**Background**

A logistics operator builds and runs its own fleet of humanoid robots. It needs a hollow robot joint actuator, with brake and driver built in, for hips, waists and shoulders. The operator repairs the robots itself. Volume is 1,000 a year.

**Goals**

- Output torque: 363 N m rated at 12.5 rpm, 800 N m peak, 1,458 N m momentary. Top speed 16.25 rpm at light load.
- Lost motion at the output: 1 arcminute at most.
- Hold 700 N m with the supply off.
- Know the output's absolute position at power-up, in steps of 3 arcseconds or finer.
- Pass the robot's cables through a clear bore of at least 20 mm, shielded from fast parts.
- Replace electronics and brake without opening greased spaces.
- Purchase cost: 2,200 euros at most.

**Constraints**

- Body diameter 145 mm, mounting flange 165 mm, length 150 mm, mass 7 kg, all at most.
- Output loads: 2,000 N axial, 2,000 N radial, 600 N m tilt.
- Supply: 48 V DC, 879 W continuous, through two XT30 connectors, so that a joint can pass power on. EtherCAT, CAN FD and two safe torque off channels on JST GH connectors.
- Air: -20 to 60 °C. The output side meets dust; the rear sits inside the robot's shell.
- Fixed link: bore 124 mm with a 4.5 mm chamfer, sixteen M5 threads on a 140 mm circle. The output face stands 52 mm beyond its mounting face.
- Moving link: 28 mm pilot, eight M8 screws on a 68 mm circle, eight between them on 59 mm, four 5 mm pins on 38 mm.

---

## From joint torque to motor

**1. Gear the motor 160:1.** A direct drive loses at once. At 22 kPa of air-gap shear, a 110 mm rotor gives 418 N m per metre of length, so 363 N m needs 870 mm.

At 160:1 and an estimated gear efficiency of 72%, the motor must give 363 / (160 × 0.72) = 3.15 N m at 2,000 rpm. I choose a frameless motor with a 110 mm stator, rated 3.6 N m. The 800 N m peak asks 6.9 N m of its 10.8. At 0.2 N m/A these are 15.8 and 35 A.

**2. Use a strain wave gear.** A planetary sun round a 20 mm passage is about 32 mm across. Three stages of 5.43 then need a 142 mm ring, which leaves no wall in a 145 mm body. Four smaller stages fit, but their backlash adds up.

A cup-type strain wave set of size 40 gets there in one stage: 320 teeth in the cup, 322 in the fixed ring. At 1,458 N m its 0.6 mm cup wall sees 1,458,000 / (2π × 50.3² × 0.6) = 153 MPa of shear; tempered 42CrMo4 yields in shear at about 520. The catalogue's 135 mm ring would run into the M5 holes on the 140 mm circle, so the ring is made to order at 122 mm.

## Fitting it into 150 mm

**3. Put the brake inside the rotor.** Behind the motor it would add about 19 mm to the 136 mm length, and 155 mm is too long. The rotor hub is therefore a drum of 68 mm bore round a 66 mm brake.

**4. Make the output flange the bearing's inner ring.** Two ball bearings, even with the spare 14 mm of length, stand about 29 mm apart, and 600 N m loads each with 21 kN. Crossed rollers on a 90 mm pitch circle turn the same tilt into 6.7 kN in one row. There are 36, of 7 mm. The outer ring is split so that they can be laid in.

Sixteen M4 screws clamp both halves to the housing. At about 5.5 kN each and friction 0.15 they resist 13 kN sideways. Tilt pulls the worst screw with 4 × 600 / (16 × 0.113) = 1.3 kN.

## Carrying 1,458 N m across the joints

**5. Cup to flange: eight M8 screws with a diamond-coated shim.** On a 21.5 mm radius, at 29 kN each, plain friction of 0.15 slips at 750 N m. The shim's 0.5 gives 2,500 N m.

**6. Fixed ring to housing: 24 M5 screws and four 5 mm spring pins.** Sealant on the faces makes friction uncertain, so the pins must do it alone: 4 × 8.7 kN × 56.5 mm = 1,970 N m.

## The fast line

**7. Seat the cam straight on the motor shaft.** A coupling would forgive misalignment but cost length. Instead the pilots have 0.01 mm of play, and the motor flange's gear seat and bearing bore are finished in one chucking. A 6807 bearing at the rear takes the cam's thrust. The 6809 in front floats under a 120 N wave spring.

**8. Nine springs close the brake.** They press 294 N on a lining of friction 0.4 with two faces: 0.4 × 294 × (25.8 + 24.2) mm = 5.9 N m, or about 940 N m at the output. A coil pulls the armature back across 0.15 mm.

## Passage, position and power

**9. A tube from the output flange runs back through the shaft.** Its 22 mm bore carries the cables, and its 25 mm outside clears the shaft by 1 mm all round. It also brings the output's rotation to the rear, where one board reads two magnetic code rings, one on each side. Nineteen bits at the output are 2.5 arcseconds. Optical encoders would need clean discs; two equal magnetic rings serve the cost aim.

**10. Put the driver under the rear cover.** A soft pad, squeezed from 3.5 to 2.9 mm, leads the bridge's heat into the cover. Six phase leads and two thermistor leads pass a window in the rear plate; the brake's two pass an 8 mm hole. All end in plugs. None of them crosses the turning joint.

## Case material and the cost aim

**11. Aluminium, cut from stock.** Steel for just the reducer and motor housings, about 260 cm³, would add 1.3 kg and break the 7 kg limit. The reducer housing and the motor flange, which the gear's screws join, are 7075; the rest is 6061. At 1,000 a year, casting dies would still leave every seat to be machined, so the case is turned and milled. The motor housing is the exception: an extrusion brings its 56 cooling flutes and the stator's keyway without milling.

## Making

- Turned, with milling where needed: reducer housing, motor flange, rear plate, rear cover, rotor hub, clamp ring, brake body, posts, code hubs.
- Turned, hardened and ground: output flange, both outer rings (100Cr6), motor shaft (42CrMo4), output tube (C45).
- Sawn from extrusion, then bored: motor housing.
- Laser cut: armature and fixed plate, then ground flat; magnetic shield.
- Coiled: brake springs. Die cut: thermal pad. Etched and populated: two boards.
- Bought: gear set, motor, coil, lining, rollers, ball bearings, seals, code rings, connectors, screws. The 85 × 102 mm output seal is moulded to order.

## Assembly and service

1. Fit seal, spring and rotor into the motor flange, then the cam.
2. Build the output bearing and screw it into the reducer housing. Add cup, fixed ring and pins.
3. Grease, join the reducer to the motor flange, and tighten the 24 screws.
4. Guide the stator in its housing over the magnets on two rods, and fix the housing with two sunk screws.
5. Build bearing and brake on the rear plate. Slide it on, turning the shaft until its square enters the lining, and fit six tie screws.
6. Press in the tube. Add shield, code rings, boards, leads and cover.

Four screws free the cover. With the tube's rear bearing drawn off and the leads unplugged, four more free the driver. Once the read-head board and both code rings are off, the brake comes off with the rear plate, over the tube, while the shaft seal keeps the gear closed. The six tie screws come out with the plate, so two more, sunk in the motor housing, keep that on the motor flange. The rear bearing leaves too, and the wave spring pushes the shaft back. The seal's lip runs 0.8 mm from the end of its track, and a nose flush with the seal would let the shaft go 1 mm. The motor flange's nose therefore stands 0.5 mm above the seal and catches the cam after 0.5 mm. With the brake off, nothing holds the limb, so the two links must be locked together first. That locks the shaft as well, so a new brake's disc is turned to suit the square beforehand, with the coil powered. The gear's screws lie under the motor housing, so gear work means removing the stator.

## Check against the brief

| Target | Verdict |
|---|---|
| 363 N m at 12.5 rpm | Motor torque met: 3.15 of 3.6 N m. Continuous running not shown: of about 275 W of loss, the case's 0.08 m² sheds some 0.8 W per kelvin at 10 W/m² K, so most must enter the links. The buyer must state the duty and the links' cooling; if they fall short, forced cooling must be added |
| 800 N m peak | Motor met: 6.9 of 10.8 N m, capped at 2 s; gear to be tested |
| 1,458 N m | Inner joints met: 1,970 N m or more. Gear teeth to be tested, as the ring is special. The fixed link's M5 screws need 10 kN each: 16 × 10 × 0.15 × 70 mm = 1,680 N m. The moving link needs all sixteen M8 screws, which hold 2,210 N m |
| 16.25 rpm | To be tested; back EMF is 44.5 V of 48 V, so light load only |
| Lost motion 1 arcminute | To be tested |
| Hold 700 N m | Met by calculation: about 940 N m |
| Position step | Met: 2.5 of 3 arcseconds, absolute at power-up by the nonius tracks |
| Bore 20 mm | Met: 22 mm, and the tube screens the cables from the shaft throughout |
| Body, flange, length | Met: 130, 149 and 136 mm, of 145, 165 and 150 |
| Mass 7 kg | Met: 6.15 kg |
| Output loads | Ring clamping met: tilt and radial load ask 6.7 + 2 = 8.7 of 13 kN. Bearing life to be worked out from the buyer's load cycle, then tested |
| 48 V, 879 W | Met by estimate: 475 / (0.72 × 0.88) = 750 W |
| Passing power on | Missed at full load: 15.6 A at rated torque, or 18.3 A at 879 W, exceeds one XT30's 15 A, so both feed the joint. Lighter joints can pass power on. Question to the buyer, to be settled before release: may each fully loaded joint have its own line from the supply, or should larger connectors replace the XT30s? |
| Data and safety connections | Seven JST GH sockets fitted; safe torque off to be tested |
| Link interfaces | Met: 124 mm pilot, 4 mm fillet under the 4.5 mm chamfer, 16 holes on 140 mm, face 52 mm out; 28 mm bore, M8 on 68 and 59 mm, pins on 38 mm |
| -20 to 60 °C | To be tested |
| Dust | To be tested: lip seal at the output; rear openings unsealed, relying on the robot's shell |
| Electronics and brake service | Met: with the brake off, two screws hold the motor housing, and the shaft goes back 0.5 mm of the 0.8 mm that the seal's track allows |
| 2,200 euros | Not costed; quotes for all parts must be added up first. Stock machining, the extrusion and equal code rings serve it; the special gear ring and output seal work against it |

There is no braking resistor: the robot's supply must take back the braking power. Whether it can is still to be asked of the buyer; if not, a resistor must be added.

design.py (build123d, millimetres) builds the pieces and their assembly, and ends with product, the parts list, where each made piece names the folder of its shop programs. Its other words: bodies: what moves as one, the first standing still; joins: how the copies of a body hold; joints: a tree, each at 0 in the pose drawn; stops: copies that meet at the end of a range; couples: gears, screws, belts and cables; springs: their two ends; cables: drawn only; order: each copy with the way it comes from, and how far; show: about six seconds of the product at work; stands: false if it is held, hung or bolted down; mounted: what a wall, door or bench holds; part_of: the larger machine; yearly: how many are made in a year; spec: the ratings, loads, sizes and flows of such a product; drives: what moves each axis; tools: tool points with their payload; unit: two parts of one bought reducer or screw; tolerances: datums, sizes and fits that matter, by piece. Part 1 of 3:

FILE: design.py
"""Hollow-shaft strain wave joint actuator, size 40, 160:1, with power-off brake, two absolute encoders and driver."""

import math

from build123d import *


# ---- Envelope and general fits
BODY_D, LENGTH, BORE_D = 130, 136, 22
RATIO = 160
BREAK, LEAD = 0.3, 0.5  # edge break; lead-in of seats and spigots
SEAM = 0.2  # the seams of the case stay open, so that the faces under the screws bear
SLIP, BOND, PRESS, K5 = 0.03, 0.04, 0.04, 0.01  # on the diameter: pilots, glue lines, press fits, bearing seats
CLOSE = 0.01  # the play of the pilots that centre the cam and the cup in the circular spline
PITCH = {2.5: 0.45, 3: 0.5, 4: 0.7, 5: 0.8, 8: 1.25}
TAP_DRILL = {2.5: 2.05, 3: 2.5, 4: 3.3, 5: 4.2, 8: 6.8}
CLEAR = {2.5: 2.9, 3: 3.4, 4: 4.5, 5: 5.5, 8: 8.5}
HEAD = {2.5: (4.5, 2), 3: (5.5, 2.5), 4: (7, 3), 5: (8.5, 4), 8: (13, 6)}  # ISO 4762: head diameter, key
MOTOR_BOND, HUB_PRESS = 0.1, 0.06  # on the diameter: epoxy round stator and rotor; the rotor hub on its shaft
DRILL_POINT = 140

# ---- Rear cover
BOSS_H, BOSS_TOP_D, BOSS_FOOT_D, BOSS_BORE_D = 5, 42, 51, 23
COVER_H, COVER_EDGE = 19, 1
COVER_FLOOR, COVER_LEDGE, COVER_ROOM_D, COVER_SKIRT_D = 7.5, 16, 110, 127
COVER_BAY_R, COVER_BAY_W, COVER_POST_HALF = 58, 10, 16  # bays for the tie screws' heads, between four posts
COVER_SCREWS = [45 + 90 * k for k in range(4)]
SMALL_CBORE_D, SMALL_CBORE = 5, 2.7  # for the heads of M2.5
GROOVES, GROOVE_R, GROOVE_STEP, GROOVE_W, GROOVE_DEEP, GROOVE_HALF = 8, 29, 4.3, 2, 0.8, 38
WINDOW_R, WINDOW_OUT_R, WINDOW_AT, WINDOW_HALF, WINDOW_CORNER = 31.5, 47.5, 270, 36, 2
POWER_AT, POWER_STEP, POWER_OPENING = (36.5, 9.5), 6.3, (12.8, 11.6)
LIGHTS, LIGHT_D, LIGHT_L = [(47, 166.5), (55, 171.5)], 2.5, 4.2  # radius, angle

# ---- Motor housing and the screws that tie the motor together
HOUSING_H = 41.5
FLUTE_GROUPS, FLUTES, FLUTE_STEP, FLUTE_D, FLUTE_DEEP = 8, 7, 4.5, 4, 1.8
TIE_R, TIE_L = 59, 50
TIES = [22.5 + 45 * k for k in range(FLUTE_GROUPS)]  # under the plain patches
HOUSING_TIES, HOUSING_TIE_L, HOUSING_CBORE_D, HOUSING_CBORE = [112.5, 292.5], 40, 7.5, 6.5  # these two hold the motor housing while the rear plate is off
PLATE_TIES = [angle for angle in TIES if angle not in HOUSING_TIES]
STATOR_SEAT, HOUSING_REAR_D, SPIGOT_D, SPIGOT_H = 15.5, 107, 124, 1.5
COVER_THREAD = 6

# ---- Pins. Each of the first three is pressed into one piece and clocks its neighbours: radius, angle
PIN_D, PIN_HOLE_D, PIN_IN, PIN_HOLE_DEEP = 3, 3.2, 3.5, 6.5
FLANGE_PIN, PLATE_PIN, STACK_PIN = (58, 72), (TIE_R, 51), (30, 140)
FLANGE_PIN_L, PLATE_PIN_L, STACK_PIN_L, KEY_L = 16, 12, 28, 12  # the key is a pin in the stator's back
SPLINE_DOWELS, SPLINE_DOWEL_D, SPLINE_DOWEL_L, SPLINE_DOWEL_IN = [22.5 + 90 * k for k in range(4)], 5, 20, 8
SPLINE_DOWEL_WALL, SPLINE_DOWEL_SLOT = 1, 0.5  # spring pins, which give to the holes' scatter and leave no play; at 8.7 kN each they alone bear 1,970 N m in shear

# ---- Frameless motor, 18 slots and 20 poles
STATOR_D, STATOR_BORE, STACK, SLOTS, TOOTH_W, YOKE, SHOE = 110, 80, 20, 18, 6.5, 3.5, 1.3
COIL_W, COIL_R, COIL_L, OVERHANG = 13.4, 41.5, 9, 4
ROTOR_D, ROTOR_BORE, ROTOR_L, POLES, MAGNET_T = 79, 71, 22, 20, 2.5
DRUM_BORE, DRUM_DEEP, HUB_D, HUB_WEB, HUB_NOSE_D, HUB_H = 68, 20.5, 75, 23.5, 52, 26.5

# ---- Ball bearings and lip seals: bore, outside, width
FRONT_BEARING, REAR_BEARING, TUBE_BEARING = (45, 58, 7), (35, 47, 7), (25, 37, 7)  # 6809, 6807, 6805
OUTPUT_SEAL = (85, 102, 6)  # moulded to order
SHAFT_SEAL, TUBE_SEAL = (40, 58, 5), (25, 42, 5)
LIP = 0.15  # the lips press this far into their shafts
WAVE_D, WAVE_BORE, WAVE_T, WAVES, WAVE_ROOM, WAVE_PRESS = 57.5, 50.5, 0.5, 4, 1.5, 0.2  # 3.4 high when free: 61 N/mm, 120 N and 1,100 MPa as fitted
SNAP_ROOT_D, SNAP_BORE, SNAP_T, SNAP_PLAY = 60, 53, 1, 0.1  # the ring between wave spring and seal

# ---- Motor shaft, measured from its rear end
SHAFT_L, SHAFT_BORE, NUT_PITCH, NUT_THREAD_L, NUT_RELIEF_D, NUT_RELIEF = 57, 27, 0.75, 4.3, 33.8, 1.2  # the thread is M35 x 0.75
NECK_D, NECK_AT, SQUARE_AT, SQUARE_CONE, SQUARE_AF, SQUARE_D = 38, 11.5, 24.1, 1.4, 38.2, 43
HUB_SEAT_D, HUB_SEAT_AT, COLLAR_D, COLLAR_AT, JOURNAL_AT, TRACK_AT = 44, 30, 49, 37.5, 39.5, 47
RAMP_AT, RAMP_L, CAM_PILOT_D = 53.2, 1.7, 38  # a ramp of 30 degrees opens the seal's lip
CAM_SCREWS, CAM_SCREW_R, CAM_THREAD = [60 * k for k in range(6)], 16.25, 6.5

# ---- Motor flange, measured from its spigot's end
MOTOR_FLANGE_H, MOTOR_FLANGE_EDGE = 17, 1.5
WEB_AT, WEB_TOP, SPLINE_SEAT, WINDING_ROOM_D, TRENCH_D = 3, 7, 9, 106, 104
NOSE_D, NOSE_H = 64, 18  # it ends 0.5 below the cam's web, and catches it while the rear plate is off
SPLINE_CBORE_D, SPLINE_CBORE = 9, 5.5

# ---- Strain wave set, size 40, with a ring made to order: the catalogue's, of 135, is wider than the case
SPLINE_D, SPLINE_BORE, SPLINE_H, SPLINE_R = 122, 102.5, 13, 56.5
SPLINE_SCREWS = [45 * k + 11.25 * side for k in range(8) for side in (-1, 0, 1)]
CUP_BORE, CUP_WALL, CUP_L, TEETH_D, TEETH_L, CUP_BOSS_D, CUP_BOSS_T, CUP_HOLE = 100, 0.6, 40, 102.4, 16, 64, 6, 28
CAM_D, CAM_W, CAM_OVAL, CAM_HOLLOW_D, CAM_WEB_T, CAM_PILOT, CAM_BORE = 75, 15, 0.6, 66, 5, 2, 27
CAM_BOSS_D, CAM_BOSS_H, CAM_BALLS, CAM_BALL_D, CAM_RACE = 47, 9, 23, 9, 2.2
CLAMP_D, CLAMP_T = 60, 4
SHIM_D, SHIM_T = 63, 0.15  # diamond coated: at a friction of 0.5 the cup's eight screws of 29 kN carry 2,500 N m

# ---- Reducer housing, measured from the lugs' lower face
LUGS, LUG_D, LUG_ROOT_D, LUG_W, LUG_T, LUG_TIP, LUG_ROOT = 16, 149, 127, 10, 8, 2, 3
LUG_HOLE_D, LUG_HOLE_R = 5.5, 70
PILOT_D, PILOT_H, PILOT_FILLET, REDUCER_D, REDUCER_H = 124, 17, 4, 122, 49
SPLINE_RECESS, CUP_ROOM_D, RING_SEAT, SKIRT_BORE = 5, 104, 38, 119.7
RING_SCREWS, RING_SCREW_R = [11.25 + 22.5 * k for k in range(16)], 56.5
RING_THREAD, SPLINE_THREAD = 11, 10

# ---- Crossed roller bearing. The ring screws clamp both outer rings face to face on the housing: their friction bears 13 kN, and the allowed tilt asks 6.7.
# The rollers are picked by grade for a preload of 0.01
ROLLERS, ROLLER_D, ROLLER_L, RACE_R = 36, 7, 6.8, 45
SEPARATOR_D, SEPARATOR_T = 6.4, 0.7
VEE, LIP_GAP, VEE_RELIEF = ROLLER_D / math.sqrt(2), 0.7, 1  # half diagonal of the raceway's square, gap of each ring to the pitch circle
RING_D, LOWER_RING_H, RING_SPIGOT, RING_SUNK, RING_HOLE_D = 119.5, 10.5, 4, 4.5, 4.3
PAIR_SCREWS, PAIR_SCREW_R, PAIR_THREAD = [90 * k for k in range(4)], 56, 5.4  # they hold the bearing together as a unit
RING_FLANGE_T, SEAL_COLLAR_D, SEAL_COLLAR_H, SEAL_SUNK = 4.5, 105, 5.5, 0.2
QUENCH_FILLET = 0.5  # inside corners of the hardened rings
RING_O_RING, RING_GROOVE_AT = (102, 1), 1.7
O_SQUEEZE, O_WIDTH = 0.8, 1.4  # depth and width of an O-ring groove, in cords

# ---- Output flange, measured from its lower face
FLANGE_H, FLANGE_BORE, FLANGE_MOUTH = 24, 28, 1
FLANGE_RECESS, FLANGE_RACE_AT, FLANGE_STEP, TUBE_STOP, PILOT_FLOOR = 2 + SHIM_T, 8.5, 15, 14, 16
OUTPUT_HOLES = [(34, 45 * k) for k in range(8)] + [(29.5, 22.5 + 45 * k) for k in range(8)]  # M8 for the next link; all 16 heads find room
OUTPUT_THREAD, DOWEL_DEEP = 10, 10
CUP_SCREWS, CUP_SCREW_R, CUP_THREAD = [45 * k for k in range(8)], 21.5, 13
DOWELS, DOWEL_R, DOWEL_D = [67.5 + 90 * k for k in range(4)], 19, 5  # blind, for the next link's pins

# ---- Output tube. It goes in from the rear, through the back of its seal; the collar sets the output encoder's air gap
TUBE_D, TUBE_END, TUBE_NOSE_D, TUBE_NOSE, TUBE_HEAD_L = 25, 2, 23.6, 2, 12
TUBE_COLLAR_D, TUBE_COLLAR_T, FLAT_W, FLAT_DEEP = 26.6, 2, 4, 0.4

# ---- Rear plate, measured from its flange's rear face
PLATE_FLANGE_T, PLATE_PILOT_H, PLATE_ROOM_D, PLATE_WALL_D, PLATE_FLOOR, PLATE_TOP = 3, 3, 102, 106, 9, 13
PLATE_HUB_D, PLATE_H, PLATE_THROAT, PLATE_SHOULDER = 72, 16.3, 43, 2
BRAKE_CBORE_D, BRAKE_CBORE, STUD_L = 6, 5.7, 4
MOTOR_WAY = (37.5, 50.3, 208, 11, 2)  # a window that passes the motor's plugs: radii, middle and half angle, corner
BRAKE_WAY, BRAKE_WAY_D = (30, 350), 8  # the brake's plug passes straight through plate, shield and both boards

# ---- Power-off brake: nine springs press with 294 N, for 5.9 N m on a lining of friction 0.4; 1.8 A pull with 380 N across the gap
BRAKE_D, BRAKE_BORE, BRAKE_H, BRAKE_PILOT, BRAKE_RELIEF = 66, 39, 11, 1.5, 2.1  # the body seats on the rear bearing's outer ring, and clamps it
BRAKE_COIL_BORE, BRAKE_COIL_D, BRAKE_COIL_H = 47, 54, 6
BRAKE_R, BRAKE_POSTS, POST_D, POST_PLAY = 30, [65, 185, 305], 5, 0.3
BRAKE_SPRINGS = [a + side for a in BRAKE_POSTS for side in (-30, 30, 60)]
SPRING_D, SPRING_WIRE, SPRING_COILS, SPRING_FREE, POCKET_D, POCKET_DEEP = 4.3, 0.8, 7, 11.5, 4.5, 9
AIR_GAP, BRAKE_PLATE_T, ARMATURE_BORE, FIXED_PLATE_BORE = 0.15, 3, 40, 49
DISC_D, DISC_T, DISC_PLAY, DISC_BORE = 54, 3, 0.15, 44
DISC_HUB_D, DISC_HUB_H, DISC_LEAD = 48, 2.3, 0.8
BRAKE_SLOT_W = 4  # open to the rim, so that the coil goes in with its plug on

# ---- Encoders: iC-MU200 sensors over rings of 32 pole pairs of 4 mm, with the master track on a circle of 40.74 and the nonius track on 32.74
CODE_D, CODE_BORE, CODE_T, SENSOR_R = 44.5, 29, 1.5, 18.37
SENSOR_H, CODE_GAP = 0.9, 0.6
NUT_D, NUT_RIM_D, NUT_RIM_H, NUT_FLATS, NUT_RECESS = 38.8, 50, 2.5, 47, 1  # the motor's code hub is the nut that clamps the rear bearing's inner ring
OUTPUT_HUB_D, OUTPUT_HUB_NOSE_D, OUTPUT_HUB_NOSE, OUTPUT_HUB_RIM_D, OUTPUT_HUB_RIM = 32, 28, 0.5, 38, 1
SET_SCREW_AT, SET_SCREW_L = 2.6, 4
SHIELD_D, SHIELD_BORE, SHIELD_T = 72, 41, 0.8
HEAD_BOARD_D, HEAD_BOARD_BORE, HEAD_POSTS, HEAD_POST_R, HEAD_POST_L = 70, 27.6, [35, 155, 275], 31, 5

# ---- Driver board
BOARD_T, BOARD_D, BOARD_BORE, BOARD_HOLE_D = 1.6, 108, 34, 3.2
BOARD_TAB, BOARD_NOTCH = (50, 57.5, 175, 7.5, 1), (37.5, 60, 197, 22, 2)  # for the outer light; for a finger at the phase plug
BOARD_POSTS, BOARD_POST_R, BOARD_POST_L = [45 + 90 * k for k in range(4)], 47, 13
BOARD_RESTS = [75.5, 102]  # between the half bridges, where the thermal pad presses
PAD_R, PAD_OUT_R, PAD_AT, PAD_HALF, PAD_CORNER, PAD_T = 33, 52, 88, 35, 3, 3.5

# ---- Plugs and sockets
GH_PITCH, GH_ENDS, GH_W, GH_H = 1.25, 4.5, 4.25, 4.25  # JST GH, top entry
SOCKET_ROWS, SOCKET_STEP = (36.3, 43.2), 17.3
ETHERCAT_SOCKETS = [(r, WINDOW_AT - 1.5 * SOCKET_STEP) for r in SOCKET_ROWS]
SIGNAL_SOCKETS = [(r, WINDOW_AT + side * SOCKET_STEP / 2) for side in (-1, 1) for r in SOCKET_ROWS] + [(SOCKET_ROWS[0], WINDOW_AT + 1.5 * SOCKET_STEP)]
XT30, XT30_PINS = (10.2, 5.2, 10), 5  # Amass XT30UPB-M
SOLDER_PIN, XT30_HOLE_D = (1.6, 2.8), 1.8
POWER_PLUGS = [(POWER_AT[0] + side * POWER_STEP / 2, POWER_AT[1]) for side in (-1, 1)]
PHASE_SOCKET, PHASE_PLUG, PHASE_GRID = (12.65, 9.9, 7.4), (9.85, 7.5, 6.9), 3  # Molex Micro-Fit 2 x 3, right angle
PHASE_TOWER, PHASE_IN, PHASE_PINS_AT, PHASE_PEG_AT, PHASE_HOLE_D, PHASE_PEG_D = 2.5, 6.5, 8.92, 4.6, 1.02, 3  # from its mouth
BRAKE_SOCKET, THERMISTOR_SOCKET = (7.95, 7.6, 2), (6.75, 6.1, 1.5)  # Molex Pico-Lock, two ways: width, depth, pitch
FLAT_SOCKET_H, FLAT_PLUG_IN, FLAT_PLUG_OUT = 2, 4, 2
PHASE_AT, THERMISTOR_AT, BRAKE_AT, STACK_AT = (43, 173), (36.5, 216), (42, BRAKE_WAY[1]), (29.5, 207)  # the first three are mouths
STACK_SOCKET, STACK_HEADER = (3.2, 5.2, 3.6), (3.4, 5.2, 1.5)  # 2 x 4 pins at 1.27; the bodies stay 0.5 apart

# ---- Leads
PHASE_WIRE, PHASE_BEND, THIN_WIRE, THIN_BEND = 2, 6.5, 1, 3.3
PHASE_RISE_R, PHASE_RISE_STEP, PHASE_RISES, THERMISTOR_RISE_R = 46, 2.4, (207, 203), 43  # where the lower and the upper row turn up to the winding

# ---- Heights of the pieces over the rear boss
Z_PLATE, Z_HOUSING = COVER_LEDGE, COVER_H
Z_MOTOR_FLANGE = Z_HOUSING + HOUSING_H - SPIGOT_H
Z_REDUCER = Z_MOTOR_FLANGE + MOTOR_FLANGE_H
Z_SPLINE = Z_MOTOR_FLANGE + SPLINE_SEAT
Z_LOWER_RING = Z_REDUCER + RING_SEAT - RING_SPIGOT
Z_RACE = Z_LOWER_RING + LOWER_RING_H
Z_FLANGE = LENGTH - FLANGE_H
Z_CUP_BOSS = Z_SPLINE + CUP_L
Z_STATOR = Z_HOUSING + STATOR_SEAT
Z_ROTOR = Z_STATOR - (ROTOR_L - STACK) / 2
Z_FLOOR = Z_PLATE + PLATE_FLOOR
Z_REAR_BEARING = Z_FLOOR + PLATE_SHOULDER
Z_SHAFT = Z_REAR_BEARING + REAR_BEARING[2] - NECK_AT
Z_FRONT_BEARING = Z_SHAFT + JOURNAL_AT
Z_CAM_TOP = Z_SHAFT + SHAFT_L + CAM_WEB_T - CAM_PILOT
Z_BRAKE = Z_REAR_BEARING + REAR_BEARING[2] - BRAKE_PILOT
Z_ARMATURE = Z_BRAKE + BRAKE_H + AIR_GAP
Z_HEAD_BOARD = Z_FLOOR - SHIELD_T - HEAD_POST_L - BOARD_T
Z_MOTOR_RING = Z_HEAD_BOARD + BOARD_T + SENSOR_H + CODE_GAP
Z_NUT = Z_MOTOR_RING + CODE_T - NUT_RECESS
Z_OUTPUT_HUB = TUBE_END + TUBE_BEARING[2]
Z_BOARD_TOP = Z_FLOOR - BOARD_POST_L
Z_BOARD = Z_BOARD_TOP - BOARD_T
POST_L = AIR_GAP + BRAKE_PLATE_T + DISC_T
SPRING_L = POCKET_DEEP + AIR_GAP
NUT_H = Z_REAR_BEARING - Z_NUT
OUTPUT_HUB_H = Z_HEAD_BOARD - SENSOR_H - CODE_GAP - Z_OUTPUT_HUB
TUBE_L = Z_FLANGE + TUBE_STOP - TUBE_END
TUBE_COLLAR_AT = TUBE_BEARING[2] + OUTPUT_HUB_H
SNAP_AT = WEB_AT + FRONT_BEARING[2] + WAVE_ROOM
UPPER_RING_H = RING_SUNK + RING_FLANGE_T + SEAL_COLLAR_H
SEAL_SEAT = UPPER_RING_H - SEAL_SUNK - OUTPUT_SEAL[2]

# ---- Half sections of the turned pieces, from the lower face up: (radius, height), then a chamfer, or a fillet if negative
COVER_OUT = [(BOSS_TOP_D / 2, 0), (BOSS_FOOT_D / 2, BOSS_H), (BODY_D / 2, BOSS_H, COVER_EDGE), (BODY_D / 2, COVER_H - SEAM, BREAK)]
COVER_IN = [(BOSS_BORE_D / 2, 0, BREAK), (BOSS_BORE_D / 2, TUBE_END - 0.5), ((TUBE_BEARING[1] + SLIP) / 2, TUBE_END - 0.5),
            ((TUBE_BEARING[1] + SLIP) / 2, COVER_FLOOR, LEAD), (COVER_ROOM_D / 2, COVER_FLOOR), (COVER_ROOM_D / 2, COVER_LEDGE, BREAK),
            (COVER_SKIRT_D / 2, COVER_LEDGE), (COVER_SKIRT_D / 2, COVER_H - SEAM, LEAD)]
HOUSING_OUT = [(BODY_D / 2, 0, BREAK), (BODY_D / 2, HOUSING_H - SEAM, BREAK)]
HOUSING_IN = [(HOUSING_REAR_D / 2, 0, LEAD), (HOUSING_REAR_D / 2, STATOR_SEAT), ((STATOR_D + MOTOR_BOND) / 2, STATOR_SEAT),
              ((STATOR_D + MOTOR_BOND) / 2, HOUSING_H - SPIGOT_H, LEAD), (SPIGOT_D / 2, HOUSING_H - SPIGOT_H), (SPIGOT_D / 2, HOUSING_H - SEAM, BREAK)]
MOTOR_FLANGE_OUT = [((SPIGOT_D - CLOSE) / 2, 0, BREAK), ((SPIGOT_D - CLOSE) / 2, SPIGOT_H), (BODY_D / 2, SPIGOT_H, BREAK),
                    (BODY_D / 2, MOTOR_FLANGE_H - SEAM, MOTOR_FLANGE_EDGE), (NOSE_D / 2, MOTOR_FLANGE_H - SEAM), (NOSE_D / 2, NOSE_H, BREAK)]
MOTOR_FLANGE_IN = [(WINDING_ROOM_D / 2, 0, BREAK), (WINDING_ROOM_D / 2, WEB_AT), ((FRONT_BEARING[1] + K5) / 2, WEB_AT, LEAD), ((FRONT_BEARING[1] + K5) / 2, NOSE_H, LEAD)]
TRENCH = [(TRENCH_D / 2, WEB_TOP), (TRENCH_D / 2, SPLINE_SEAT), ((SPLINE_D + CLOSE) / 2, SPLINE_SEAT), ((SPLINE_D + CLOSE) / 2, MOTOR_FLANGE_H - SEAM - BREAK),
          ((SPLINE_D + CLOSE) / 2 + BREAK, MOTOR_FLANGE_H - SEAM)]
REDUCER_OUT = [(LUG_D / 2, 0), (LUG_D / 2, LUG_T), (PILOT_D / 2, LUG_T, -PILOT_FILLET), (PILOT_D / 2, PILOT_H - 1), (REDUCER_D / 2, PILOT_H),
               (REDUCER_D / 2, REDUCER_H - SEAM, BREAK)]
REDUCER_IN = [((SPLINE_D + CLOSE) / 2, 0, LEAD), ((SPLINE_D + CLOSE) / 2, SPLINE_RECESS), (CUP_ROOM_D / 2, SPLINE_RECESS, BREAK), (CUP_ROOM_D / 2, RING_SEAT, LEAD),
              (SKIRT_BORE / 2, RING_SEAT), (SKIRT_BORE / 2, REDUCER_H - SEAM, BREAK)]
LOWER_RING_OUT = [((CUP_ROOM_D - CLOSE) / 2, 0, BREAK), ((CUP_ROOM_D - CLOSE) / 2, RING_SPIGOT, -QUENCH_FILLET), (RING_D / 2, RING_SPIGOT, LEAD), (RING_D / 2, LOWER_RING_H, BREAK)]
LOWER_RING_IN = [(RACE_R + LIP_GAP, 0, BREAK), (RACE_R + LIP_GAP, LOWER_RING_H - VEE + LIP_GAP), (RACE_R + VEE, LOWER_RING_H)]
UPPER_RING_OUT = [(RING_D / 2, 0, BREAK), (RING_D / 2, RING_SUNK, -QUENCH_FILLET), (REDUCER_D / 2, RING_SUNK, BREAK),
                  (REDUCER_D / 2, RING_SUNK + RING_FLANGE_T, LEAD), (SEAL_COLLAR_D / 2, RING_SUNK + RING_FLANGE_T, -QUENCH_FILLET),
                  (SEAL_COLLAR_D / 2, UPPER_RING_H, BREAK)]
UPPER_RING_IN = [(RACE_R + VEE, 0), (RACE_R + LIP_GAP, VEE - LIP_GAP), (RACE_R + LIP_GAP, SEAL_SEAT), (OUTPUT_SEAL[1] / 2, SEAL_SEAT, -QUENCH_FILLET),
                 (OUTPUT_SEAL[1] / 2, UPPER_RING_H, BREAK)]
FLANGE_OUT = [(RACE_R - LIP_GAP, 0, LEAD), (RACE_R - LIP_GAP, FLANGE_RACE_AT - VEE + LIP_GAP), (RACE_R - VEE, FLANGE_RACE_AT),
              (RACE_R - LIP_GAP, FLANGE_RACE_AT + VEE - LIP_GAP), (RACE_R - LIP_GAP, FLANGE_STEP, BREAK), (OUTPUT_SEAL[0] / 2, FLANGE_STEP, -QUENCH_FILLET),
              (OUTPUT_SEAL[0] / 2, FLANGE_H, 0.8)]
FLANGE_IN = [((CUP_BOSS_D + CLOSE) / 2, 0, LEAD), ((CUP_BOSS_D + CLOSE) / 2, FLANGE_RECESS, -QUENCH_FILLET), (TUBE_D / 2, FLANGE_RECESS, LEAD), (TUBE_D / 2, TUBE_STOP, -QUENCH_FILLET),
             (BORE_D / 2, TUBE_STOP), (BORE_D / 2, PILOT_FLOOR, LEAD), (FLANGE_BORE / 2, PILOT_FLOOR, -QUENCH_FILLET), (FLANGE_BORE / 2, FLANGE_H, FLANGE_MOUTH)]
CLAMP_OUT = [(CLAMP_D / 2, 0, LEAD), (CLAMP_D / 2, CLAMP_T, -1)]
CLAMP_IN = [(CUP_HOLE / 2, 0, BREAK), (CUP_HOLE / 2, CLAMP_T, BREAK)]
SHAFT_OUT = [((REAR_BEARING[0] - CLOSE) / 2, 0, LEAD), ((REAR_BEARING[0] - CLOSE) / 2, NECK_AT), (NECK_D / 2, NECK_AT, BREAK), (NECK_D / 2, SQUARE_AT),
             (SQUARE_D / 2, SQUARE_AT + SQUARE_CONE), (SQUARE_D / 2, HUB_SEAT_AT), ((HUB_SEAT_D + HUB_PRESS) / 2, HUB_SEAT_AT + LEAD), ((HUB_SEAT_D + HUB_PRESS) / 2, COLLAR_AT),
             (COLLAR_D / 2, COLLAR_AT, BREAK), (COLLAR_D / 2, JOURNAL_AT, BREAK), ((FRONT_BEARING[0] + K5) / 2, JOURNAL_AT), ((FRONT_BEARING[0] + K5) / 2, TRACK_AT, LEAD),
             (SHAFT_SEAL[0] / 2, TRACK_AT, -QUENCH_FILLET), (SHAFT_SEAL[0] / 2, RAMP_AT), ((CAM_PILOT_D - CLOSE) / 2, RAMP_AT + RAMP_L), ((CAM_PILOT_D - CLOSE) / 2, SHAFT_L, BREAK)]
SHAFT_IN = [(SHAFT_BORE / 2, 0, BREAK), (SHAFT_BORE / 2, SHAFT_L, BREAK)]
HUB_OUT = [((ROTOR_BORE - MOTOR_BOND) / 2, 0, LEAD), ((ROTOR_BORE - MOTOR_BOND) / 2, ROTOR_L), (HUB_D / 2, ROTOR_L), (HUB_D / 2, HUB_WEB, BREAK),
           (HUB_NOSE_D / 2, HUB_WEB), (HUB_NOSE_D / 2, HUB_H, LEAD)]
HUB_IN = [(DRUM_BORE / 2, 0, BREAK), (DRUM_BORE / 2, DRUM_DEEP), (HUB_SEAT_D / 2, DRUM_DEEP, BREAK), (HUB_SEAT_D / 2, HUB_H, LEAD)]
TUBE_OUT = [((TUBE_D + K5) / 2, 0, LEAD), ((TUBE_D + K5) / 2, TUBE_COLLAR_AT), (TUBE_COLLAR_D / 2, TUBE_COLLAR_AT), (TUBE_COLLAR_D / 2, TUBE_COLLAR_AT + TUBE_COLLAR_T),
            (TUBE_D / 2, TUBE_COLLAR_AT + TUBE_COLLAR_T + LEAD), (TUBE_D / 2, TUBE_L - TUBE_HEAD_L), ((TUBE_D + PRESS) / 2, TUBE_L - TUBE_HEAD_L + LEAD),
            ((TUBE_D + PRESS) / 2, TUBE_L - TUBE_NOSE), (TUBE_NOSE_D / 2, TUBE_L)]
TUBE_IN = [(BORE_D / 2, 0, BREAK), (BORE_D / 2, TUBE_L)]
PLATE_OUT = [((COVER_SKIRT_D - 2 * SLIP) / 2, 0, LEAD), ((COVER_SKIRT_D - 2 * SLIP) / 2, PLATE_FLANGE_T, BREAK), ((HOUSING_REAR_D - CLOSE) / 2, PLATE_FLANGE_T),
             ((HOUSING_REAR_D - CLOSE) / 2, PLATE_FLANGE_T + PLATE_PILOT_H), (PLATE_WALL_D / 2, PLATE_FLANGE_T + PLATE_PILOT_H + 1), (PLATE_WALL_D / 2, PLATE_TOP, LEAD),
             (PLATE_HUB_D / 2, PLATE_TOP), (PLATE_HUB_D / 2, PLATE_H, LEAD)]
PLATE_IN = [(PLATE_ROOM_D / 2, 0, BREAK), (PLATE_ROOM_D / 2, PLATE_FLOOR), (PLATE_THROAT / 2, PLATE_FLOOR, BREAK), (PLATE_THROAT / 2, PLATE_FLOOR + PLATE_SHOULDER),
            ((REAR_BEARING[1] + K5) / 2, PLATE_FLOOR + PLATE_SHOULDER), ((REAR_BEARING[1] + K5) / 2, PLATE_H, LEAD)]
BRAKE_OUT = [(BRAKE_D / 2, 0, BREAK), (BRAKE_D / 2, BRAKE_H, BREAK)]
BRAKE_IN = [((REAR_BEARING[1] + SLIP) / 2, 0, BREAK), ((REAR_BEARING[1] + SLIP) / 2, BRAKE_PILOT), (PLATE_THROAT / 2, BRAKE_PILOT), (PLATE_THROAT / 2, BRAKE_RELIEF),
            (BRAKE_BORE / 2, BRAKE_RELIEF), (BRAKE_BORE / 2, BRAKE_H, BREAK)]
NUT_OUT = [(NUT_RIM_D / 2, 0, BREAK), (NUT_RIM_D / 2, NUT_RIM_H), (NUT_D / 2, NUT_RIM_H), (NUT_D / 2, NUT_H, BREAK)]
NUT_IN = [((CODE_D + BOND) / 2, 0, BREAK), ((CODE_D + BOND) / 2, NUT_RECESS), (REAR_BEARING[0] / 2, NUT_RECESS), (REAR_BEARING[0] / 2, NUT_H)]
OUTPUT_HUB_OUT = [(OUTPUT_HUB_NOSE_D / 2, 0), (OUTPUT_HUB_NOSE_D / 2, OUTPUT_HUB_NOSE), (OUTPUT_HUB_D / 2, OUTPUT_HUB_NOSE, BREAK),
                  (OUTPUT_HUB_D / 2, OUTPUT_HUB_H - CODE_T - OUTPUT_HUB_RIM), (OUTPUT_HUB_RIM_D / 2, OUTPUT_HUB_H - CODE_T - OUTPUT_HUB_RIM), (OUTPUT_HUB_RIM_D / 2, OUTPUT_HUB_H - CODE_T),
                  ((CODE_BORE - BOND) / 2, OUTPUT_HUB_H - CODE_T), ((CODE_BORE - BOND) / 2, OUTPUT_HUB_H, BREAK)]
OUTPUT_HUB_IN = [((TUBE_D + SLIP) / 2, 0), ((TUBE_D + SLIP) / 2, OUTPUT_HUB_H, BREAK)]

UP = (Align.CENTER, Align.CENTER, Align.MIN)
DOWN = (Align.CENTER, Align.CENTER, Align.MAX)
FLIP = Rot(180, 0, 0)


# ---- Shared features
def polar(radius, angle):
    return radius * math.cos(math.radians(angle)), radius * math.sin(math.radians(angle))


def circle_of(radius, angles, z=0):
    """Places on a bolt circle, each with its x pointing outward."""
    return [Location((*polar(radius, angle), z), (0, 0, angle)) for angle in angles]


def from_below(places):
    return [place * FLIP for place in places]


def section(outside, inside=()):
    """Half section for a revolve."""
    corners = [*outside, *inside[::-1]]
    with BuildSketch(Plane.XZ) as sketch:
        with BuildLine():
            Polyline(*[corner[:2] for corner in corners], close=True)
        make_face()
        for radius, z, size in (corner for corner in corners if len(corner) == 3):
            vertex = sketch.vertices().sort_by_distance((radius, z, 0))[0]
            if size > 0:
                chamfer(vertex, size)
            else:
                fillet(vertex, -size)
    return sketch.sketch


def groove(inner_d, outer_d, z, width):
    return section([(outer_d / 2, z), (outer_d / 2, z + width)], [(inner_d / 2, z), (inner_d / 2, z + width)])


def drilled_depth(size, depth):
    return round(depth + 2.5 * PITCH[size], 1)


def tapped_hole(size, depth):
    """A blind thread from z = 0 down, with its core hole and the drill's point."""
    core, bottom = TAP_DRILL[size] / 2, drilled_depth(size, depth)
    point = core / math.tan(math.radians(DRILL_POINT / 2))
    with BuildPart() as hole:
        revolve(section([(0, 0), (size / 2, 0), (size / 2, -depth), (core, -depth), (core, -bottom), (0, -bottom - point)]), Axis.Z)
    return hole.part


def reamed_hole(diameter, depth):
    """Blind, from z = 0 down; the drill goes 1 further."""
    core = (diameter - 0.2) / 2
    point = core / math.tan(math.radians(DRILL_POINT / 2))
    with BuildPart() as hole:
        revolve(section([(0, 0), (diameter / 2, 0), (diameter / 2, -depth), (core, -depth), (core, -depth - 1), (0, -depth - 1 - point)]), Axis.Z)
    return hole.part


def pin_hole(diameter=PIN_HOLE_D, depth=PIN_HOLE_DEEP):
    """Drilled blind, from z = 0 down; the usual one has play round a clocking pin."""
    point = diameter / 2 / math.tan(math.radians(DRILL_POINT / 2))
    with BuildPart() as hole:
        revolve(section([(0, 0), (diameter / 2, 0), (diameter / 2, -depth), (0, -depth - point)]), Axis.Z)
    return hole.part


def sector(inner, outer, middle, half, corner):
    """Part of a ring, with rounded corners."""
    with BuildSketch() as sketch:
        Circle(outer)
        Circle(inner, mode=Mode.SUBTRACT)
        Polygon((0, 0), polar(2 * outer, middle - half), polar(2 * outer, middle + half), align=None, mode=Mode.INTERSECT)
        fillet(sketch.vertices(), corner)
    return sketch.sketch


def rim_notch(radius, angle, width):
    """A slot from a round end at that place outward."""
    with BuildSketch() as sketch:
        with Locations(radial_place(radius + width, angle)):
            SlotCenterToCenter(2 * width, width)
    return sketch.sketch


def arc_slots(arcs, width):
    """Slots along arcs about the axis: (radius, first angle, last angle)."""
    with BuildSketch() as sketch:
        for radius, first, last in arcs:
            with BuildLine(mode=Mode.PRIVATE) as line:
                CenterArc((0, 0), radius, first, last - first)
            SlotArc(line.edges()[0], width)
    return sketch.sketch


def cover_grooves():
    """Cooling grooves in three sectors; they stop short of the power plugs and the lights."""
    arcs = []
    for radius in (GROOVE_R + GROOVE_STEP * k for k in range(GROOVES)):
        end = math.degrees(GROOVE_W / 2 / radius)
        gaps = [(angle - 4 * end, angle + 4 * end) for r, angle in LIGHTS if abs(r - radius) < GROOVE_W]
        if radius < POWER_AT[0] + POWER_OPENING[0]:
            gaps.append((-end, math.degrees(math.asin((POWER_AT[1] + POWER_OPENING[1] / 2 + GROOVE_W) / radius))))
        for middle in (0, 90, 180):
            stops = [middle - GROOVE_HALF + end, *(a for gap in gaps if abs(gap[0] - middle) < GROOVE_HALF for a in gap), middle + GROOVE_HALF - end]
            arcs += [(radius, first, last) for first, last in zip(stops[::2], stops[1::2]) if last - first > 2 * end]
    return arcs


def cover_bays():
    return [(COVER_BAY_R, angle + COVER_POST_HALF, angle + 90 - COVER_POST_HALF) for angle in COVER_SCREWS]


def flute_centres():
    """Centres of one group of flutes, which faces +x."""
    return [polar(BODY_D / 2 - FLUTE_DEEP + FLUTE_D / 2, FLUTE_STEP * (k - FLUTES // 2)) for k in range(FLUTES)]


def lug_outline():
    with BuildSketch() as sketch:
        with PolarLocations(LUG_D / 2, LUGS):
            Rectangle(LUG_D - PILOT_D, LUG_W)
        Circle(LUG_D / 2, mode=Mode.INTERSECT)
        Circle(LUG_ROOT_D / 2)
        fillet(sketch.vertices().filter_by(lambda v: abs(math.hypot(v.X, v.Y) - LUG_ROOT_D / 2) < 0.01), LUG_ROOT)
        fillet(sketch.vertices().filter_by(lambda v: math.hypot(v.X, v.Y) > LUG_D / 2 - 0.01 and abs(v.Y) > 0.01), LUG_TIP)
    return sketch.sketch


def radial_place(radius, angle, z=0):
    return circle_of(radius, [angle], z)[0]


def phase_place(x=0, y=0, z=0):
    """A place measured from the middle of the phase socket's mouth; x points outward, and y toward the plug."""
    return radial_place(*PHASE_AT) * Pos(x, y, z)


# ---- Case
def make_rear_cover():
    pin = pin_hole()
    with BuildPart() as cover:
        revolve(section(COVER_OUT, COVER_IN), Axis.Z)
        extrude(Pos(0, 0, COVER_FLOOR) * arc_slots(cover_bays(), COVER_BAY_W), COVER_H, mode=Mode.SUBTRACT)
        extrude(Pos(0, 0, BOSS_H) * arc_slots(cover_grooves(), GROOVE_W), GROOVE_DEEP, mode=Mode.SUBTRACT)
        extrude(sector(WINDOW_R, WINDOW_OUT_R, WINDOW_AT, WINDOW_HALF, WINDOW_CORNER), COVER_FLOOR, mode=Mode.SUBTRACT)
        with BuildSketch():
            with Locations(POWER_AT):
                RectangleRounded(*POWER_OPENING, WINDOW_CORNER)
            with Locations([polar(*light) for light in LIGHTS]):
                Circle(LIGHT_D / 2)
        extrude(amount=COVER_FLOOR, mode=Mode.SUBTRACT)
        with Locations(from_below(circle_of(TIE_R, COVER_SCREWS, BOSS_H))):
            CounterBoreHole(CLEAR[2.5] / 2, SMALL_CBORE_D / 2, SMALL_CBORE)
        with Locations(radial_place(*PLATE_PIN, COVER_LEDGE)):
            add(pin, mode=Mode.SUBTRACT)
    return cover.part


def make_motor_housing():
    thread, pin = tapped_hole(2.5, COVER_THREAD), pin_hole()
    with BuildPart() as housing:
        revolve(section(HOUSING_OUT, HOUSING_IN), Axis.Z)
        with BuildSketch():
            with PolarLocations(0, FLUTE_GROUPS), Locations([(x + FLUTE_D / 2, y) for x, y in flute_centres()]):
                SlotCenterToCenter(FLUTE_D, FLUTE_D)
            with Locations((STATOR_D / 2 - PIN_HOLE_D, 0)):  # the stator's keyway
                SlotCenterToCenter(2 * PIN_HOLE_D, PIN_HOLE_D)
        extrude(amount=HOUSING_H, mode=Mode.SUBTRACT)
        with Locations(circle_of(TIE_R, TIES)):
            Hole(CLEAR[4] / 2)
        with Locations(circle_of(TIE_R, HOUSING_TIES)):
            Cylinder(HOUSING_CBORE_D / 2, HOUSING_CBORE, align=UP, mode=Mode.SUBTRACT)
        with Locations(from_below(circle_of(TIE_R, COVER_SCREWS))):
            add(thread, mode=Mode.SUBTRACT)
        with Locations(radial_place(*PLATE_PIN) * FLIP, radial_place(*FLANGE_PIN, HOUSING_H - SPIGOT_H)):
            add(pin, mode=Mode.SUBTRACT)
    return housing.part


def make_motor_flange():
    with BuildPart() as flange:
        revolve(section(MOTOR_FLANGE_OUT, MOTOR_FLANGE_IN), Axis.Z)
        revolve(section(TRENCH, [(NOSE_D / 2, WEB_TOP), (NOSE_D / 2, MOTOR_FLANGE_H - SEAM)]), Axis.Z, mode=Mode.SUBTRACT)
        revolve(groove(FRONT_BEARING[1], SNAP_ROOT_D, SNAP_AT - SNAP_PLAY, SNAP_T + SNAP_PLAY), Axis.Z, mode=Mode.SUBTRACT)
        with Locations(circle_of(SPLINE_R, SPLINE_SCREWS)):
            Cylinder(CLEAR[5] / 2, SPLINE_SEAT, align=UP, mode=Mode.SUBTRACT)
            Cylinder(SPLINE_CBORE_D / 2, SPLINE_CBORE, align=UP, mode=Mode.SUBTRACT)
        with Locations(circle_of(TIE_R, TIES)):
            Cylinder(4 / 2, SPLINE_SEAT, align=UP, mode=Mode.SUBTRACT)  # M4, through
        with Locations(polar(*FLANGE_PIN)):
            Hole(PIN_D / 2)
    return flange.part


def make_reducer_housing():
    ring_thread, spline_thread, lugs = tapped_hole(4, RING_THREAD), tapped_hole(5, SPLINE_THREAD), lug_outline()
    dowel_hole = pin_hole(SPLINE_DOWEL_D, SPLINE_DOWEL_IN + 1)
    with BuildPart() as housing:
        revolve(section([(LUG_D / 2 + 1, 0), (LUG_D / 2 + 1, LUG_T), *REDUCER_OUT[2:]], REDUCER_IN), Axis.Z)
        extrude(lugs, REDUCER_H, mode=Mode.INTERSECT)
        with PolarLocations(LUG_HOLE_R, LUGS):
            Hole(LUG_HOLE_D / 2)
        with Locations(circle_of(RING_SCREW_R, RING_SCREWS, RING_SEAT)):
            add(ring_thread, mode=Mode.SUBTRACT)
        with Locations(from_below(circle_of(SPLINE_R, SPLINE_SCREWS, SPLINE_RECESS))):
            add(spline_thread, mode=Mode.SUBTRACT)
        with Locations(from_below(circle_of(SPLINE_R, SPLINE_DOWELS, SPLINE_RECESS))):
            add(dowel_hole, mode=Mode.SUBTRACT)
    return housing.part


def make_rear_plate():
    with BuildPart() as plate:
        revolve(section(PLATE_OUT, PLATE_IN), Axis.Z)
        with Locations(circle_of(TIE_R, PLATE_TIES)):
            Hole(CLEAR[4] / 2)
        with Locations(circle_of(TIE_R, COVER_SCREWS)):
            Hole(CLEAR[2.5] / 2)
        with Locations(from_below(circle_of(BRAKE_R, BRAKE_POSTS, PLATE_FLOOR))):
            CounterBoreHole(CLEAR[3] / 2, BRAKE_CBORE_D / 2, BRAKE_CBORE)
        with Locations(circle_of(BOARD_POST_R, BOARD_POSTS + BOARD_RESTS) + circle_of(HEAD_POST_R, HEAD_POSTS)):
            Hole(3 / 2)  # M3, through
        with Locations(polar(*PLATE_PIN), polar(*STACK_PIN)):
            Hole(PIN_D / 2)
        with Locations(polar(*BRAKE_WAY)):
            Hole(BRAKE_WAY_D / 2)
        extrude(sector(*MOTOR_WAY), PLATE_H, mode=Mode.SUBTRACT)
    return plate.part


# ---- Output bearing and output
def make_lower_ring():
    cord = RING_O_RING[1]
    with BuildPart() as ring:
        revolve(section(LOWER_RING_OUT, LOWER_RING_IN), Axis.Z)
        revolve(groove(CUP_ROOM_D - 2 * O_SQUEEZE * cord, CUP_ROOM_D, RING_GROOVE_AT - O_WIDTH * cord / 2, O_WIDTH * cord), Axis.Z, mode=Mode.SUBTRACT)
        with Locations(circle_of(RING_SCREW_R, RING_SCREWS)):
            Hole(RING_HOLE_D / 2)
        with Locations(from_below(circle_of(PAIR_SCREW_R, PAIR_SCREWS, RING_SPIGOT))):
            CounterBoreHole(CLEAR[2.5] / 2, SMALL_CBORE_D / 2, SMALL_CBORE)
    return ring.part


def make_upper_ring():
    thread = tapped_hole(2.5, PAIR_THREAD)
    with BuildPart() as ring:
        revolve(section(UPPER_RING_OUT, UPPER_RING_IN), Axis.Z)
        with Locations(circle_of(RING_SCREW_R, RING_SCREWS)):
            Hole(RING_HOLE_D / 2)
        with Locations(from_below(circle_of(PAIR_SCREW_R, PAIR_SCREWS))):
            add(thread, mode=Mode.SUBTRACT)
    return ring.part


def make_output_flange():
    link_thread, dowel_hole = tapped_hole(8, OUTPUT_THREAD), reamed_hole(DOWEL_D, DOWEL_DEEP)
    with BuildPart() as flange:
        revolve(section(FLANGE_OUT, FLANGE_IN), Axis.Z)
        with BuildSketch(Plane.XZ):  # a round run-out for the wheel
            with Locations((RACE_R - VEE - BREAK + VEE_RELIEF, FLANGE_RACE_AT)):
                SlotOverall(2 * VEE_RELIEF, VEE_RELIEF)
        revolve(axis=Axis.Z, mode=Mode.SUBTRACT)
        with Locations([(*polar(*hole), FLANGE_H) for hole in OUTPUT_HOLES]):
            add(link_thread, mode=Mode.SUBTRACT)
        with Locations(circle_of(CUP_SCREW_R, CUP_SCREWS, FLANGE_RECESS)):
            Hole(TAP_DRILL[8] / 2)
            Cylinder(8 / 2, CUP_THREAD, align=UP, mode=Mode.SUBTRACT)  # M8, from the cup's side
        with Locations(circle_of(DOWEL_R, DOWELS, FLANGE_H)):
            add(dowel_hole, mode=Mode.SUBTRACT)
    return flange.part


def make_clamp_ring():
    with BuildPart() as ring:
        revolve(section(CLAMP_OUT, CLAMP_IN), Axis.Z)
        with Locations(circle_of(CUP_SCREW_R, CUP_SCREWS)):
            Hole(CLEAR[8] / 2)
    return ring.part


def make_output_tube():
    with BuildPart() as tube:
        revolve(section(TUBE_OUT, TUBE_IN), Axis.Z)
        with Locations((TUBE_D / 2, 0, TUBE_BEARING[2] + SET_SCREW_AT)):  # the set screw's flat
            Box(2 * FLAT_DEEP, TUBE_D, FLAT_W, mode=Mode.SUBTRACT)
    return tube.part


# ---- Rotor
def make_motor_shaft():
    cam_thread = tapped_hole(3, CAM_THREAD)
    with BuildPart() as shaft:
        revolve(section(SHAFT_OUT, SHAFT_IN), Axis.Z)
        revolve(groove(NUT_RELIEF_D, NECK_D, NUT_THREAD_L, NUT_RELIEF), Axis.Z, mode=Mode.SUBTRACT)
        with BuildSketch(Plane.XY.offset(SQUARE_AT)):  # the square that drives the friction disc
            Circle(COLLAR_D / 2)
            Rectangle(SQUARE_AF, SQUARE_AF, mode=Mode.SUBTRACT)
        extrude(amount=HUB_SEAT_AT - SQUARE_AT, mode=Mode.SUBTRACT)
        with Locations(circle_of(CAM_SCREW_R, CAM_SCREWS, SHAFT_L)):
            add(cam_thread, mode=Mode.SUBTRACT)
    return shaft.part


def make_rotor_hub():
    """Its closed web flings any grease from the front bearing outward, away from the brake."""
    with BuildPart() as hub:
        revolve(section(HUB_OUT, HUB_IN), Axis.Z)
    return hub.part


# ---- Brake
def make_brake_body():
    with BuildPart() as body:
        revolve(section(BRAKE_OUT, BRAKE_IN), Axis.Z)
        revolve(groove(BRAKE_COIL_BORE, BRAKE_COIL_D, BRAKE_H - BRAKE_COIL_H, BRAKE_COIL_H), Axis.Z, mode=Mode.SUBTRACT)
        with Locations(circle_of(BRAKE_R, BRAKE_SPRINGS, BRAKE_H)):
            Cylinder(POCKET_D / 2, POCKET_DEEP, align=DOWN, mode=Mode.SUBTRACT)
        with Locations(circle_of(BRAKE_R, BRAKE_POSTS)):
            Hole(CLEAR[3] / 2)
        with Locations(polar(*STACK_PIN)):
            Hole(PIN_HOLE_D / 2)
        extrude(rim_notch(BRAKE_COIL_D / 2, BRAKE_WAY[1], BRAKE_SLOT_W), BRAKE_H, mode=Mode.SUBTRACT)
    return body.part


def armature_outline():
    with BuildSketch() as sketch:
        Circle(BRAKE_D / 2)
        Circle(ARMATURE_BORE / 2, mode=Mode.SUBTRACT)
        with Locations(circle_of(BRAKE_R + POST_D / 2, BRAKE_POSTS)):
            SlotCenterToCenter(POST_D, POST_D + POST_PLAY, mode=Mode.SUBTRACT)
    return sketch.sketch


def make_armature():
    with BuildPart() as armature:
        extrude(armature_outline(), BRAKE_PLATE_T)
    return armature.part


def make_fixed_plate():
    with BuildPart() as plate:
        Cylinder(BRAKE_D / 2, BRAKE_PLATE_T, align=UP)
        Hole(FIXED_PLATE_BORE / 2)
        with Locations(circle_of(BRAKE_R, BRAKE_POSTS)):
            Hole(3 / 2)  # M3, through
    return plate.part


def make_brake_post():
    with BuildPart() as post:
        Cylinder(POST_D / 2, POST_L, align=UP)
        Hole(BOARD_HOLE_D / 2)
    return post.part


def make_brake_spring():
    with BuildPart() as spring:
        Cylinder(SPRING_D / 2, SPRING_L, align=UP)
        Hole(SPRING_D / 2 - SPRING_WIRE)
    return spring.part


# ---- Encoders and boards
def make_motor_code_hub():
    with BuildPart() as hub:
        revolve(section(NUT_OUT, NUT_IN), Axis.Z)
        Box(NUT_FLATS, 2 * NUT_RIM_D, NUT_H, align=UP, mode=Mode.INTERSECT)  # two flats for the spanner
    return hub.part


def make_output_code_hub():
    with BuildPart() as hub:
        revolve(section(OUTPUT_HUB_OUT, OUTPUT_HUB_IN), Axis.Z)
        with Locations(Location((0, 0, SET_SCREW_AT), (0, 90, 0))):
            Cylinder(3 / 2, OUTPUT_HUB_D, align=UP, mode=Mode.SUBTRACT)  # M3 for the set screw
    return hub.part


def shield_outline():
    notch = rim_notch(*BRAKE_WAY, BRAKE_WAY_D)
    with BuildSketch() as sketch:
        Circle(SHIELD_D / 2)
        Circle(SHIELD_BORE / 2, mode=Mode.SUBTRACT)
        with Locations(circle_of(HEAD_POST_R, HEAD_POSTS)):
            Circle(CLEAR[3] / 2, mode=Mode.SUBTRACT)
        with Locations(polar(*STACK_PIN)):
            Circle(PIN_HOLE_D / 2, mode=Mode.SUBTRACT)
        add(notch, mode=Mode.SUBTRACT)
    return sketch.sketch


def make_shield():
    with BuildPart() as shield:
        extrude(shield_outline(), SHIELD_T)
    return shield.part


def head_board_outline():
    notch = rim_notch(*BRAKE_WAY, BRAKE_WAY_D)
    with BuildSketch() as sketch:
        Circle(HEAD_BOARD_D / 2)
        Circle(HEAD_BOARD_BORE / 2, mode=Mode.SUBTRACT)
        with Locations(polar(*STACK_PIN)):
            Circle(PIN_HOLE_D / 2, mode=Mode.SUBTRACT)
        add(notch, mode=Mode.SUBTRACT)
    return sketch.sketch


def make_read_head_board():
    with BuildPart() as board:
        extrude(head_board_outline(), BOARD_T)
        with Locations(circle_of(HEAD_POST_R, HEAD_POSTS)):
            Hole(BOARD_HOLE_D / 2)
    return board.part


def driver_outline():
    tab, notch = sector(*BOARD_TAB), sector(*BOARD_NOTCH)
    with BuildSketch() as sketch:
        Circle(BOARD_D / 2)
        add(tab)
        add(notch, mode=Mode.SUBTRACT)
        fillet(sketch.vertices().filter_by(lambda v: v.X < 0 and abs(math.hypot(v.X, v.Y) - BOARD_D / 2) < 0.01), 1)
        Circle(BOARD_BORE / 2, mode=Mode.SUBTRACT)
        with Locations(polar(*STACK_PIN)):
            Circle(PIN_HOLE_D / 2, mode=Mode.SUBTRACT)
        with Locations(polar(*BRAKE_WAY)):
            Circle(BRAKE_WAY_D / 2, mode=Mode.SUBTRACT)
    return sketch.sketch

def make_driver_board():
    with BuildPart() as board:
        extrude(driver_outline(), BOARD_T)
        with Locations(circle_of(BOARD_POST_R, BOARD_POSTS)):
            Hole(BOARD_HOLE_D / 2)
        with Locations(POWER_PLUGS), GridLocations(0, XT30_PINS, 1, 2):
            Hole(XT30_HOLE_D / 2)
        with Locations(phase_place(y=-PHASE_PINS_AT - PHASE_GRID / 2)), GridLocations(PHASE_GRID, PHASE_GRID, 3, 2):
            Hole(PHASE_HOLE_D / 2)
        with Locations(phase_place(y=-PHASE_PEG_AT)):
            Hole(PHASE_PEG_D / 2)
    return board.part


def pad_outline():
    return sector(PAD_R, PAD_OUT_R, PAD_AT, PAD_HALF, PAD_CORNER)


def make_thermal_pad():
    with BuildPart() as pad:
        extrude(pad_outline(), PAD_T)
    return pad.part


# ---- Bought: strain wave set. Its 320 and 322 teeth are left plain
def make_circular_spline():
    pin = pin_hole()
    with BuildPart() as spline:
        revolve(section([(SPLINE_D / 2, 0, LEAD), (SPLINE_D / 2, SPLINE_H, LEAD)], [(SPLINE_BORE / 2, 0, BREAK), (SPLINE_BORE / 2, SPLINE_H, BREAK)]), Axis.Z)
        with Locations(circle_of(SPLINE_R, SPLINE_SCREWS)):
            Hole(CLEAR[5] / 2)
        with Locations(circle_of(SPLINE_R, SPLINE_DOWELS)):
            Hole(SPLINE_DOWEL_D / 2)
        with Locations(radial_place(*FLANGE_PIN) * FLIP):
            add(pin, mode=Mode.SUBTRACT)
    return spline.part


def make_flexspline():
    wall = CUP_BORE / 2 + CUP_WALL
    outside = [(TEETH_D / 2, 0), (TEETH_D / 2, TEETH_L), (wall, TEETH_L + 2), (wall, CUP_L + CUP_WALL, -2), (CUP_BOSS_D / 2, CUP_L + CUP_WALL, -2), (CUP_BOSS_D / 2, CUP_L + CUP_BOSS_T, LEAD)]
    inside = [(CUP_BORE / 2, 0, BREAK), (CUP_BORE / 2, CUP_L, CUP_WALL - 2), (CUP_HOLE / 2, CUP_L), (CUP_HOLE / 2, CUP_L + CUP_BOSS_T)]
    with BuildPart() as cup:
        revolve(section(outside, inside), Axis.Z)
        with Locations(circle_of(CUP_SCREW_R, CUP_SCREWS)):
            Hole(CLEAR[8] / 2)
    return cup.part


def make_friction_shim():
    with BuildPart() as shim:
        revolve(groove(CUP_HOLE, SHIM_D, 0, SHIM_T), Axis.Z)
        with Locations(circle_of(CUP_SCREW_R, CUP_SCREWS)):
            Hole(CLEAR[8] / 2)
    return shim.part


def make_wave_generator():
    """Elliptical cam in its flexible ball bearing, 75 x 100 x 15; the origin is on the cam's upper face."""
    outer, inner = (CUP_BORE - SLIP) / 2, CAM_D / 2 + CAM_RACE
    middle = (outer - CAM_RACE + inner) / 2
    with BuildPart() as generator:
        with BuildSketch():
            Ellipse(outer, outer - CAM_OVAL)
            Ellipse(outer - CAM_RACE, outer - CAM_RACE - CAM_OVAL, mode=Mode.SUBTRACT)
            Ellipse(inner, inner - CAM_OVAL)
        extrude(amount=-CAM_W)
        turns = [360 * (k + 0.25) / CAM_BALLS for k in range(CAM_BALLS)]
        with Locations([Location((polar(middle, a)[0], polar(middle - CAM_OVAL, a)[1], -CAM_W / 2), (0, 0, a + 90)) for a in turns]):
            Sphere(CAM_BALL_D / 2)
        Cylinder(CAM_BOSS_D / 2, CAM_BOSS_H, align=UP)
        hollow = [(CAM_HOLLOW_D / 2, -CAM_W), (CAM_HOLLOW_D / 2, -CAM_WEB_T), (CAM_PILOT_D / 2 + BREAK, -CAM_WEB_T), (CAM_PILOT_D / 2, BREAK - CAM_WEB_T), (CAM_PILOT_D / 2, CAM_PILOT - CAM_WEB_T),
                  (CAM_BORE / 2, CAM_PILOT - CAM_WEB_T), (CAM_BORE / 2, 0), (TUBE_SEAL[1] / 2 - 1, 0), (TUBE_SEAL[1] / 2 - 1, CAM_BOSS_H - TUBE_SEAL[2]),
                  (TUBE_SEAL[1] / 2, CAM_BOSS_H - TUBE_SEAL[2]), (TUBE_SEAL[1] / 2, CAM_BOSS_H)]
        revolve(section(hollow, [(0, -CAM_W), (0, CAM_BOSS_H)]), Axis.Z, mode=Mode.SUBTRACT)
        with Locations(circle_of(CAM_SCREW_R, CAM_SCREWS)):
            Hole(CLEAR[3] / 2)
        with PolarLocations((CAM_HOLLOW_D + CAM_BOSS_D) / 4, 12):
            Hole(3)
    return generator.part


# ---- Bought: frameless motor, and the brake's coil and lining
def make_stator():
    with BuildPart() as stator:
        with BuildSketch():
            Circle(STATOR_BORE / 2 + SHOE)
            with PolarLocations(STATOR_BORE / 2, SLOTS, 180 / SLOTS):
                Rectangle(4 * SHOE, 2.5, mode=Mode.SUBTRACT)
            with PolarLocations((STATOR_BORE + STATOR_D) / 4 - 1, SLOTS):
                Rectangle((STATOR_D - STATOR_BORE) / 2, TOOTH_W)
            Circle(STATOR_BORE / 2, mode=Mode.SUBTRACT)
        extrude(amount=STACK)
        revolve(groove(STATOR_D - 2 * YOKE, STATOR_D, 0, STACK), Axis.Z)
        with Locations((STATOR_D / 2, 0)):  # the key's groove, behind a tooth
            Hole((PIN_D + BOND) / 2)
    return stator.part


def make_stator_winding():
    with BuildPart() as coil:
        with BuildSketch(Plane.YZ.offset(COIL_R)):
            with Locations((0, STACK / 2)):
                RectangleRounded(COIL_W, STACK + 2 * OVERHANG - 1, OVERHANG)
                Rectangle(TOOTH_W, STACK, mode=Mode.SUBTRACT)
        extrude(amount=COIL_L)
    with BuildPart() as winding:
        with PolarLocations(0, SLOTS):
            add(coil.part)
        revolve(groove(2 * COIL_R + 1, 2 * (COIL_R + COIL_L) - 1, -OVERHANG, 1.5), Axis.Z)  # the ring that joins the coils and holds the thermistor
    return winding.part


def make_rotor():
    with BuildPart() as rotor:
        with BuildSketch():
            Circle(ROTOR_D / 2)
            with PolarLocations(ROTOR_D / 2, POLES):
                Rectangle(2 * MAGNET_T, 1.5, mode=Mode.SUBTRACT)
            Circle(ROTOR_BORE / 2, mode=Mode.SUBTRACT)
        extrude(amount=ROTOR_L)
    return rotor.part


def make_brake_coil():
    with BuildPart() as coil:
        revolve(groove(BRAKE_COIL_BORE + 0.2, BRAKE_COIL_D - 0.2, 0, BRAKE_COIL_H - 0.5), Axis.Z)
    return coil.part
